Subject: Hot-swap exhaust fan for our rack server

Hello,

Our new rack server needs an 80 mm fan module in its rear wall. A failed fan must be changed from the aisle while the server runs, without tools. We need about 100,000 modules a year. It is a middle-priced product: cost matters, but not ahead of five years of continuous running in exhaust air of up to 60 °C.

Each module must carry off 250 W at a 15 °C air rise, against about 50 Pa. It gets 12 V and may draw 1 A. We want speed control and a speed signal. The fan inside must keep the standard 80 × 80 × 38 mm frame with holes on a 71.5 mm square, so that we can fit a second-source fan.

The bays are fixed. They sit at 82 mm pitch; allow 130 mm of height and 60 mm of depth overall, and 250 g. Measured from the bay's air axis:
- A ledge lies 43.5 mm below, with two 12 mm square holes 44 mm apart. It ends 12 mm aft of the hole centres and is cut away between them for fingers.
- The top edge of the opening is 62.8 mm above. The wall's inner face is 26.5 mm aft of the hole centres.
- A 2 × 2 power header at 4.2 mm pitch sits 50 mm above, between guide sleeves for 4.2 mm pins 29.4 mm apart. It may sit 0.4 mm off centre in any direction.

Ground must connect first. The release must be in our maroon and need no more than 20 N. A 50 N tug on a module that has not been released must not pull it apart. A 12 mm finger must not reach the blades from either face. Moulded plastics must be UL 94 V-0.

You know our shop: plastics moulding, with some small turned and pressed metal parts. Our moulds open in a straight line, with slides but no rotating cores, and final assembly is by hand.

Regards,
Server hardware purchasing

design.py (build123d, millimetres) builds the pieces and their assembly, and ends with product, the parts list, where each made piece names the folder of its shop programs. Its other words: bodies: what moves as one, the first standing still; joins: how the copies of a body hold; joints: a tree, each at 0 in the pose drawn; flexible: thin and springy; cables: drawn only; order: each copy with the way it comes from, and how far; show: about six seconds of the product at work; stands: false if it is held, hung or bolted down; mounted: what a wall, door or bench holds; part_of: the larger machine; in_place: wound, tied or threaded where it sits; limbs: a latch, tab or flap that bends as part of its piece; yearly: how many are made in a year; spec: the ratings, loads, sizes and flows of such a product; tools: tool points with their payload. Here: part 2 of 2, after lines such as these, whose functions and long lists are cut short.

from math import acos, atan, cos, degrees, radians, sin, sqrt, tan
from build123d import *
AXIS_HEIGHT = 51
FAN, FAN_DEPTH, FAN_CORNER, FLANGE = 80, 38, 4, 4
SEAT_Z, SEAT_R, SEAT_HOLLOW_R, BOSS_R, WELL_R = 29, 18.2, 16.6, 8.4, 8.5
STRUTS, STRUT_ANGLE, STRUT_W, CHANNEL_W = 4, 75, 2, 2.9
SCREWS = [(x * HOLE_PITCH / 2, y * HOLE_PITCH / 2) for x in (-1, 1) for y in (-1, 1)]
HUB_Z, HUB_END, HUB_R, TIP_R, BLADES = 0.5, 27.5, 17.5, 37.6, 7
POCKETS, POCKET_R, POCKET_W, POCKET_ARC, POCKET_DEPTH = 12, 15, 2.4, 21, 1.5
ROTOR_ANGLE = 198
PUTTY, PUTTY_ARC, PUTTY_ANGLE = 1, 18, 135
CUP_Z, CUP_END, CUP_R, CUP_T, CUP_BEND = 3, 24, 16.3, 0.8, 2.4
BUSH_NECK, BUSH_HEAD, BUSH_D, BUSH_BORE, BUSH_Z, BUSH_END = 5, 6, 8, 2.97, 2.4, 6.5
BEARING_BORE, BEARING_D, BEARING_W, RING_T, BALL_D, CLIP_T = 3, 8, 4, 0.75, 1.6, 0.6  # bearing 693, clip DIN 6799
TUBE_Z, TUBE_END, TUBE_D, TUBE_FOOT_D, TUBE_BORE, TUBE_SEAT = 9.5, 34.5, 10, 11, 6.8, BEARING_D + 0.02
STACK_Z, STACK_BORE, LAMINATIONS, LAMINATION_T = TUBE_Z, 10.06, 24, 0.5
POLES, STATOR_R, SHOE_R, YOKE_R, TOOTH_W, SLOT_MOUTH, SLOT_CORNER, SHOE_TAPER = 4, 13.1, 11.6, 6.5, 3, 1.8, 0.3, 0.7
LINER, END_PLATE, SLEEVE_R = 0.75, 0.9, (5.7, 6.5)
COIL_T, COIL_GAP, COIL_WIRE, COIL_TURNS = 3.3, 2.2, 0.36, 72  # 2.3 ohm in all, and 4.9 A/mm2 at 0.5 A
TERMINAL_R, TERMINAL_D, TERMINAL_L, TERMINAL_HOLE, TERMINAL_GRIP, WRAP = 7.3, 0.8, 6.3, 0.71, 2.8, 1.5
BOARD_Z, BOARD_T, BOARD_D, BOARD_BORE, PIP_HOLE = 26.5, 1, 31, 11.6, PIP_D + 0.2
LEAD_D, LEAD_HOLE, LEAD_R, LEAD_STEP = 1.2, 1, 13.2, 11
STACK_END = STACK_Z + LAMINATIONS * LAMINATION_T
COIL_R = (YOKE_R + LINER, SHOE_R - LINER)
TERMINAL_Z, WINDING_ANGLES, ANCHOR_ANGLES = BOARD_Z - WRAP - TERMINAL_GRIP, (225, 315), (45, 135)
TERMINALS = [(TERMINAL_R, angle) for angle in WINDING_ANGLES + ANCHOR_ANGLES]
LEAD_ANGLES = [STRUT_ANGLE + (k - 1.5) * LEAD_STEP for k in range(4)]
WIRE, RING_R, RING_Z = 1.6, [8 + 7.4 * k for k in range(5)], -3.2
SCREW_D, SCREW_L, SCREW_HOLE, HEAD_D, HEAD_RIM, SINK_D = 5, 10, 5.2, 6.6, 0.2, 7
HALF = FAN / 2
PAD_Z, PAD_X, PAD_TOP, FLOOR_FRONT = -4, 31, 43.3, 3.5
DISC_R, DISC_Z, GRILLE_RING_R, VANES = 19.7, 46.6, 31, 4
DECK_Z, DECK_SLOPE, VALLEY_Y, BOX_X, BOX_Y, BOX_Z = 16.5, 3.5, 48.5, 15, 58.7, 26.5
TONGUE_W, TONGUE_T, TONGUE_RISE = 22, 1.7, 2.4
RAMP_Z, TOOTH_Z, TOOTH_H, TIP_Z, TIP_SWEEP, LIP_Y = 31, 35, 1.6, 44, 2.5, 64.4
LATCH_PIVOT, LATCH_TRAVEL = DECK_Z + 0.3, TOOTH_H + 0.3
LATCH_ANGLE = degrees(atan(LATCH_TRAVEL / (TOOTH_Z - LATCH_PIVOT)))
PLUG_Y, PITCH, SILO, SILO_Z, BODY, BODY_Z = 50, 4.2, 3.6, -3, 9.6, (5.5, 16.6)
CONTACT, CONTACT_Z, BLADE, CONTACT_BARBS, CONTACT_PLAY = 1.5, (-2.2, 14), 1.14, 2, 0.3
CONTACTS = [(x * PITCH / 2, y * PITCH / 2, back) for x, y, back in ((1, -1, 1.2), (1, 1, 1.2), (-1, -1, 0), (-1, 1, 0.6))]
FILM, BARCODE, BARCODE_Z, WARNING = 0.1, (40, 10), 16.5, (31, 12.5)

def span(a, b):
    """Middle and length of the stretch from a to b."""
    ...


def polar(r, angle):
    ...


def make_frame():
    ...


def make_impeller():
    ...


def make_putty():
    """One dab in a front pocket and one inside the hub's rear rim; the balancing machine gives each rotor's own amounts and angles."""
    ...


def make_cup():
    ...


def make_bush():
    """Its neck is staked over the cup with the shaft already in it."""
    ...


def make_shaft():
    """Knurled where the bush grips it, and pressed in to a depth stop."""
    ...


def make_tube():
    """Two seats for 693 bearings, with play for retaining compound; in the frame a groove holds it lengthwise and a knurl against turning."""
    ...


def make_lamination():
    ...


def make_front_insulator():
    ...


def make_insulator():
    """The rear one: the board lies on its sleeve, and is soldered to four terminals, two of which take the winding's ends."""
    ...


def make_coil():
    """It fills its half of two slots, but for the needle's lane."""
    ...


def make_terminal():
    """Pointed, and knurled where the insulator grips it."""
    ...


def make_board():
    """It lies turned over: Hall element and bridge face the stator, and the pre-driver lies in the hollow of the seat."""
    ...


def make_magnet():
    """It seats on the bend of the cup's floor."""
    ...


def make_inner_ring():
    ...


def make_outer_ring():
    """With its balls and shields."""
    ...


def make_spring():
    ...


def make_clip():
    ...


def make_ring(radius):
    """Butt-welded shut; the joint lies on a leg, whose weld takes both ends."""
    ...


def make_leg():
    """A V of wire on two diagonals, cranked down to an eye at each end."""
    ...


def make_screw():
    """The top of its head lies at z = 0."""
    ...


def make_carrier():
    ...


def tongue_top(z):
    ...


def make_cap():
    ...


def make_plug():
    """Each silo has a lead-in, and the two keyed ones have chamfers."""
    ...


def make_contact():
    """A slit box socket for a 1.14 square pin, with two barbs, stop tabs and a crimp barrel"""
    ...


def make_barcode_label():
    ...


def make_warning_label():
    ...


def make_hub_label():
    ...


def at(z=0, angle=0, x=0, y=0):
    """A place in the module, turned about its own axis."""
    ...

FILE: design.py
if __name__ == "__main__":
    leg, screw, lamination, putty, coil = make_leg(), make_screw(), make_lamination(), make_putty(), make_coil()
    terminal, contact, inner_ring, outer_ring = make_terminal(), make_contact(), make_inner_ring(), make_outer_ring()
    seats = (TUBE_Z, TUBE_END - BEARING_W)
    assembly = Compound(children=[
        at() * make_carrier(),  # Carrier-1
        at() * make_cap(),  # Latch cap-1
        at(y=PLUG_Y) * make_plug(),  # Plug-1
        *[at(back, 0, x, PLUG_Y + y) * contact for x, y, back in CONTACTS],  # Contact
        at() * make_frame(),  # Fan frame-1
        at() * make_tube(),  # Bearing tube-1
        *[at(z) * outer_ring for z in seats],  # Bearing outer ring
        *[at(z) * inner_ring for z in seats],  # Bearing inner ring
        *[at(STACK_Z + k * LAMINATION_T) * lamination for k in range(LAMINATIONS)],  # Lamination
        at(STACK_END) * make_insulator(),  # Insulator-1
        at(STACK_Z) * Rot(180, 0, 0) * make_front_insulator(),  # Front insulator-1
        *[at((STACK_Z + STACK_END) / 2, k * 360 / POLES) * coil for k in range(POLES)],  # Coil
        *[at(TERMINAL_Z, 0, *polar(*place)) * terminal for place in TERMINALS],  # Terminal
        at(BOARD_Z + BOARD_T) * Rot(0, 180, 0) * make_board(),  # Driver board-1
        at(0, ROTOR_ANGLE) * make_impeller(),  # Impeller-1
        at(0, ROTOR_ANGLE) * make_cup(),  # Rotor cup-1
        at() * make_bush(),  # Bush-1
        at() * make_shaft(),  # Shaft-1
        at() * make_magnet(),  # Magnet ring-1
        at(HUB_Z + POCKET_DEPTH - PUTTY, PUTTY_ANGLE) * putty,  # Balance putty-1
        at(CUP_END + 0.2, PUTTY_ANGLE + 180) * Pos(0.1, 0) * putty,  # Balance putty-2
        at(BUSH_END) * make_spring(),  # Preload spring-1
        at(TUBE_END) * make_clip(),  # Retaining clip-1
        *[at(0, a) * leg for a in (0, 180)],  # Guard leg
        at(RING_Z, 45) * make_ring(RING_R[0]),  # Guard ring A-1
        at(RING_Z, 45) * make_ring(RING_R[1]),  # Guard ring B-1
        at(RING_Z, 45) * make_ring(RING_R[2]),  # Guard ring C-1
        at(RING_Z, 45) * make_ring(RING_R[3]),  # Guard ring D-1
        at(RING_Z, 45) * make_ring(RING_R[4]),  # Guard ring E-1
        *[at(PAD_Z, 0, x, y) * Rot(180, 0, 0) * screw for x, y in SCREWS],  # Screw
        at(BARCODE_Z) * make_barcode_label(),  # Barcode label-1
        at(DISC_Z) * make_warning_label(),  # Warning label-1
        at(FAN_DEPTH) * make_hub_label(),  # Hub label-1
    ])


def spot(x, y, z):
    """A point of the module, in the product's frame."""
    return [-x, z, y + AXIS_HEIGHT]


def copies(name, count):
    return [f"{name}-{k + 1}" for k in range(count)]


def made(name, material, finish, **more):
    return {name: {"folder": name.lower().replace(" ", "_"), "material": material, "finish": finish, **more}}


def put(names, way, travel):
    return {"put": [names] if isinstance(names, str) else names, "from": way, "travel": travel}


def outward(angle):
    """A direction across the module's axis, in the product's frame."""
    x, y = polar(1, angle)
    return [-x, 0, y]


def lead(k, colour):
    """From a hole in the board, along the wide strut and over the fan, to a contact."""
    x, y = (k // 2 - 0.5), (k % 2 - 0.5)
    side, depth = Vector(polar(x * LEAD_D, STRUT_ANGLE + 90)), FAN_DEPTH - CHANNEL_W / 2 + y * LEAD_D
    route = [(spot(*polar(LEAD_R, LEAD_ANGLES[k]), BOARD_Z + BOARD_T), AFT)]
    route += [(spot(*side + (*polar(r, STRUT_ANGLE), depth)), outward(STRUT_ANGLE)) for r in (SEAT_R, HALF + 1.5)]
    route += [(spot(7 - x * LEAD_D, 44.3 + y * LEAD_D, 28), FORE)]
    across, up, back = CONTACTS[k]
    route += [(spot(across, PLUG_Y + up, z), FORE) for z in (BODY_Z[1] + 1, CONTACT_Z[1] + back)]
    return {"d": LEAD_D, "finish": f"{colour} plastic", "through": [["carrier", point, way] for point, way in route]}


def winding():
    """The wire that runs from one terminal through the four coils in series to the other; neighbours are wound opposite ways."""
    radius, top = span(*COIL_R)[0], STACK_END + END_PLATE + COIL_T
    links = [[(TERMINAL_R, a, BOARD_Z - WRAP / 2), (radius, a + 45, top)] for a in WINDING_ANGLES]
    links += [[(radius, a, top), (COIL_R[1], a + 45, top), (radius, a + 90, top)] for a in (0, 90, 180)]
    return [{"d": COIL_WIRE, "finish": "copper", "through": [["carrier", spot(*polar(r, a), z), outward(a + 90)] for r, a, z in link]} for link in links]


FORE, AFT, SIDE, FAR_SIDE = [0, -1, 0], [0, 1, 0], [-1, 0, 0], [1, 0, 0]
RINGS = [f"Guard ring {letter}" for letter in "ABCDE"]
STACK, COILS, PINS = copies("Lamination", LAMINATIONS), copies("Coil", POLES), copies("Terminal", len(TERMINALS))
BEARING = "ball bearing 693ZZ, 3 x 8 x 4"

product = {
    "name": "80 mm hot-swap server fan module, 12 V 6 W, 5000 rpm, 62 CFM, 120 Pa",
    "yearly": 100000,
    "pieces": {
        **made("Carrier", "PC-ABS V0", "black plastic"),
        **made("Latch cap", "PC-ABS V0", "#6e3346 plastic"),
        **made("Plug", "PA6 V0", "#e6e6dc plastic"),
        **made("Fan frame", "PBT-GF30 V0", "#28292b plastic"),
        **made("Impeller", "PBT-GF30 V0", "#28292b plastic"),
        **made("Bearing tube", "brass C360", "brass"),
        **made("Rotor cup", "steel DC01", "zinc steel"),
        **made("Bush", "brass C260", "brass", set=True),
        **made("Shaft", "stainless steel 420", "stainless steel"),
        **made("Preload spring", "stainless steel 304", "stainless steel"),
        **made("Lamination", "electrical steel M400-50A", "steel"),
        **made("Insulator", "PA6 V0", "white plastic"),
        **made("Front insulator", "PA6 V0", "white plastic"),
        **made("Terminal", "brass C260", "tin"),
        **made("Driver board", "FR4", "green plastic"),
        **made("Guard leg", "mild steel S235", "chrome"),  # legs and rings are cold-drawn low-carbon wire
        **{name: entry for ring in RINGS for name, entry in made(ring, "mild steel S235", "chrome").items()},
        **made("Barcode label", "PET", "white plastic"),
        **made("Warning label", "PET", "yellow plastic"),
        **made("Hub label", "PET", "silver plastic"),
        "Coil": {"bought": f"enamelled copper winding wire {COIL_WIRE} mm, {COIL_TURNS} turns", "material": "copper", "finish": "copper", "grams": 3.2},
        "Magnet ring": {"bought": "bonded ferrite ring magnet 30.96 x 27 x 18, 4 poles, 0.25 T", "material": "ferrite", "finish": "dark grey plastic", "grams": 12},
        "Balance putty": {"bought": "epoxy balancing putty, dosed in two planes to ISO 21940 G6.3", "material": "epoxy resin", "finish": "black plastic", "grams": 0.02},
        "Bearing outer ring": {"bought": BEARING, "material": "bearing steel 100Cr6", "finish": "steel", "grams": 0.6},
        "Bearing inner ring": {"bought": BEARING, "material": "bearing steel 100Cr6", "finish": "steel", "grams": 0.25},
        "Retaining clip": {"bought": "DIN6799 2.3"},
        "Contact": {"bought": "crimp socket contact, 4.2 mm series, 24 AWG, 9 A", "material": "brass C260", "finish": "tin", "grams": 0.15, "flexible": True},
        "Screw": {"bought": "thread-forming fan screw 5 x 10, countersunk, cross recess", "material": "steel", "finish": "nickel", "grams": 1.4,
                  "threads": [{"male": True, "d": SCREW_D, "pitch": -1.6, "from": [0, 0, -1.4], "to": [0, 0, -SCREW_L]}]},
    },
    "bodies": {
        "carrier": ["Carrier-1"],
        "rotor": ["Impeller-1", "Rotor cup-1", "Bush-1", "Shaft-1", "Magnet ring-1", "Preload spring-1", "Retaining clip-1",
                  *copies("Bearing inner ring", 2), *copies("Balance putty", 2)],
    },
    "joins": [
        ["Latch cap-1", "Carrier-1", "snap"],
        *[[contact, "Plug-1", "snap"] for contact in copies("Contact", 4)],
        ["Fan frame-1", "Bearing tube-1", "overmould"],
        *[[ring, "Bearing tube-1", "glue"] for ring in copies("Bearing outer ring", 2)],
        *[[sheet, next_sheet, "press"] for sheet, next_sheet in zip(STACK, STACK[1:])],  # interlocked in the die
        *[[sheet, "Bearing tube-1", "glue"] for sheet in STACK[1:]],
        *[[coil, insulator, "tie"] for coil in COILS for insulator in ("Insulator-1", "Front insulator-1")],  # wound on
        *[join for pin in PINS for join in ([pin, "Insulator-1", "press"], [pin, "Driver board-1", "solder"])],
        ["Bush-1", "Rotor cup-1", "stake"], ["Shaft-1", "Bush-1", "press"], ["Impeller-1", "Rotor cup-1", "overmould"],
        ["Magnet ring-1", "Rotor cup-1", "glue"], ["Retaining clip-1", "Shaft-1", "snap"],
        *[[dab, "Impeller-1", "glue"] for dab in copies("Balance putty", 2)],
        *[[f"{ring}-1", leg, "weld"] for ring in RINGS for leg in copies("Guard leg", 2)],  # resistance welds, set down at the crossings
        ["Barcode label-1", "Fan frame-1", "glue"], ["Hub label-1", "Fan frame-1", "glue"], ["Warning label-1", "Carrier-1", "glue"],
    ],
    "joints": [{"name": "spin", "type": "hinge", "on": "carrier", "moves": "rotor", "at": spot(0, 0, TUBE_Z), "axis": FORE}],
    "limbs": [{"name": "latch", "of": "Latch cap-1", "box": [[-TONGUE_W / 2 - 0.4, BOX_Y + 0.5, LATCH_PIVOT], [TONGUE_W / 2 + 0.4, LIP_Y + 1, TIP_Z + 1]],
               "at": spot(0, tongue_top(LATCH_PIVOT) - TONGUE_T / 2, LATCH_PIVOT), "axis": SIDE, "range": [0, LATCH_ANGLE]}],
    "cables": [lead(k, colour) for k, colour in enumerate(("yellow", "blue", "black", "red"))] + winding(),
    # Impeller and frame are moulded round their inserts, not pushed on
    "order": [
        {"group": "stack", "steps": [{"put": STACK[:1]}, *[put(sheet, AFT, 2) for sheet in STACK[1:]]]},
        {"group": "stator", "steps": [
            {"put": ["Insulator-1"]}, put("@stack", FORE, 20), put("Front insulator-1", FORE, 12),
            put(PINS, AFT, 10), {"put": COILS, "in_place": "wound"}, put("Driver board-1", AFT, 8)]},
        {"group": "spindle", "steps": [{"put": ["Bush-1"]}, put("Shaft-1", AFT, 8)]},
        {"group": "rotor", "steps": [
            {"put": ["Rotor cup-1"]}, put("@spindle", AFT, 25), put("Impeller-1", FORE, 30), put("Magnet ring-1", AFT, 32),
            put("Balance putty-1", FORE, 5), put("Balance putty-2", AFT, 15), put("Preload spring-1", AFT, 32)]},  # balanced in two planes
        {"group": "fan", "steps": [
            {"put": ["Bearing tube-1"]}, put("Fan frame-1", AFT, 40), put("@stator", FORE, 32),
            put(["Bearing outer ring-1", "Bearing inner ring-1"], FORE, 18), put(["Bearing outer ring-2", "Bearing inner ring-2"], AFT, 10),
            put("@rotor", FORE, 40), {"put": ["Retaining clip-1"], "path": [[4, 0, 0], [0, 8, 0]]},
            put("Hub label-1", AFT, 5), put("Barcode label-1", SIDE, 10)]},
        {"group": "guard", "steps": [{"put": copies("Guard leg", 2)}, put([f"{ring}-1" for ring in RINGS], AFT, 8)]},
        {"group": "plug", "steps": [{"put": ["Plug-1"]}, put(copies("Contact", 4), AFT, 22)]},
        {"put": ["Carrier-1"]},
        {"put": ["@guard"], "path": [[0, 10, 0], [-90, 0, 0]]},
        put("@fan", FAR_SIDE, 90), put(copies("Screw", 4), FORE, 16), put("@plug", AFT, 55), put("Latch cap-1", AFT, 50), put("Warning label-1", AFT, 5),
    ],
    "show": [{"move": {"latch": LATCH_ANGLE}, "seconds": 0.8}, {"move": {"latch": 0}, "seconds": 0.5}, {"move": {"spin": 2160}, "seconds": 4.5, "steady": True}],
    "stands": False, "mounted": ["Carrier-1"], "part_of": "server",
    "spec": {"mates": [["Fan frame-1", "fan 80"]], "swap": {"pull": AFT, "grip": "Latch cap-1", "release": "latch", "tools": False},
             "air": {"in": FORE, "watts": 250, "rise": 15}, "volts": 12, "watts": 6, "grams": 210},
}
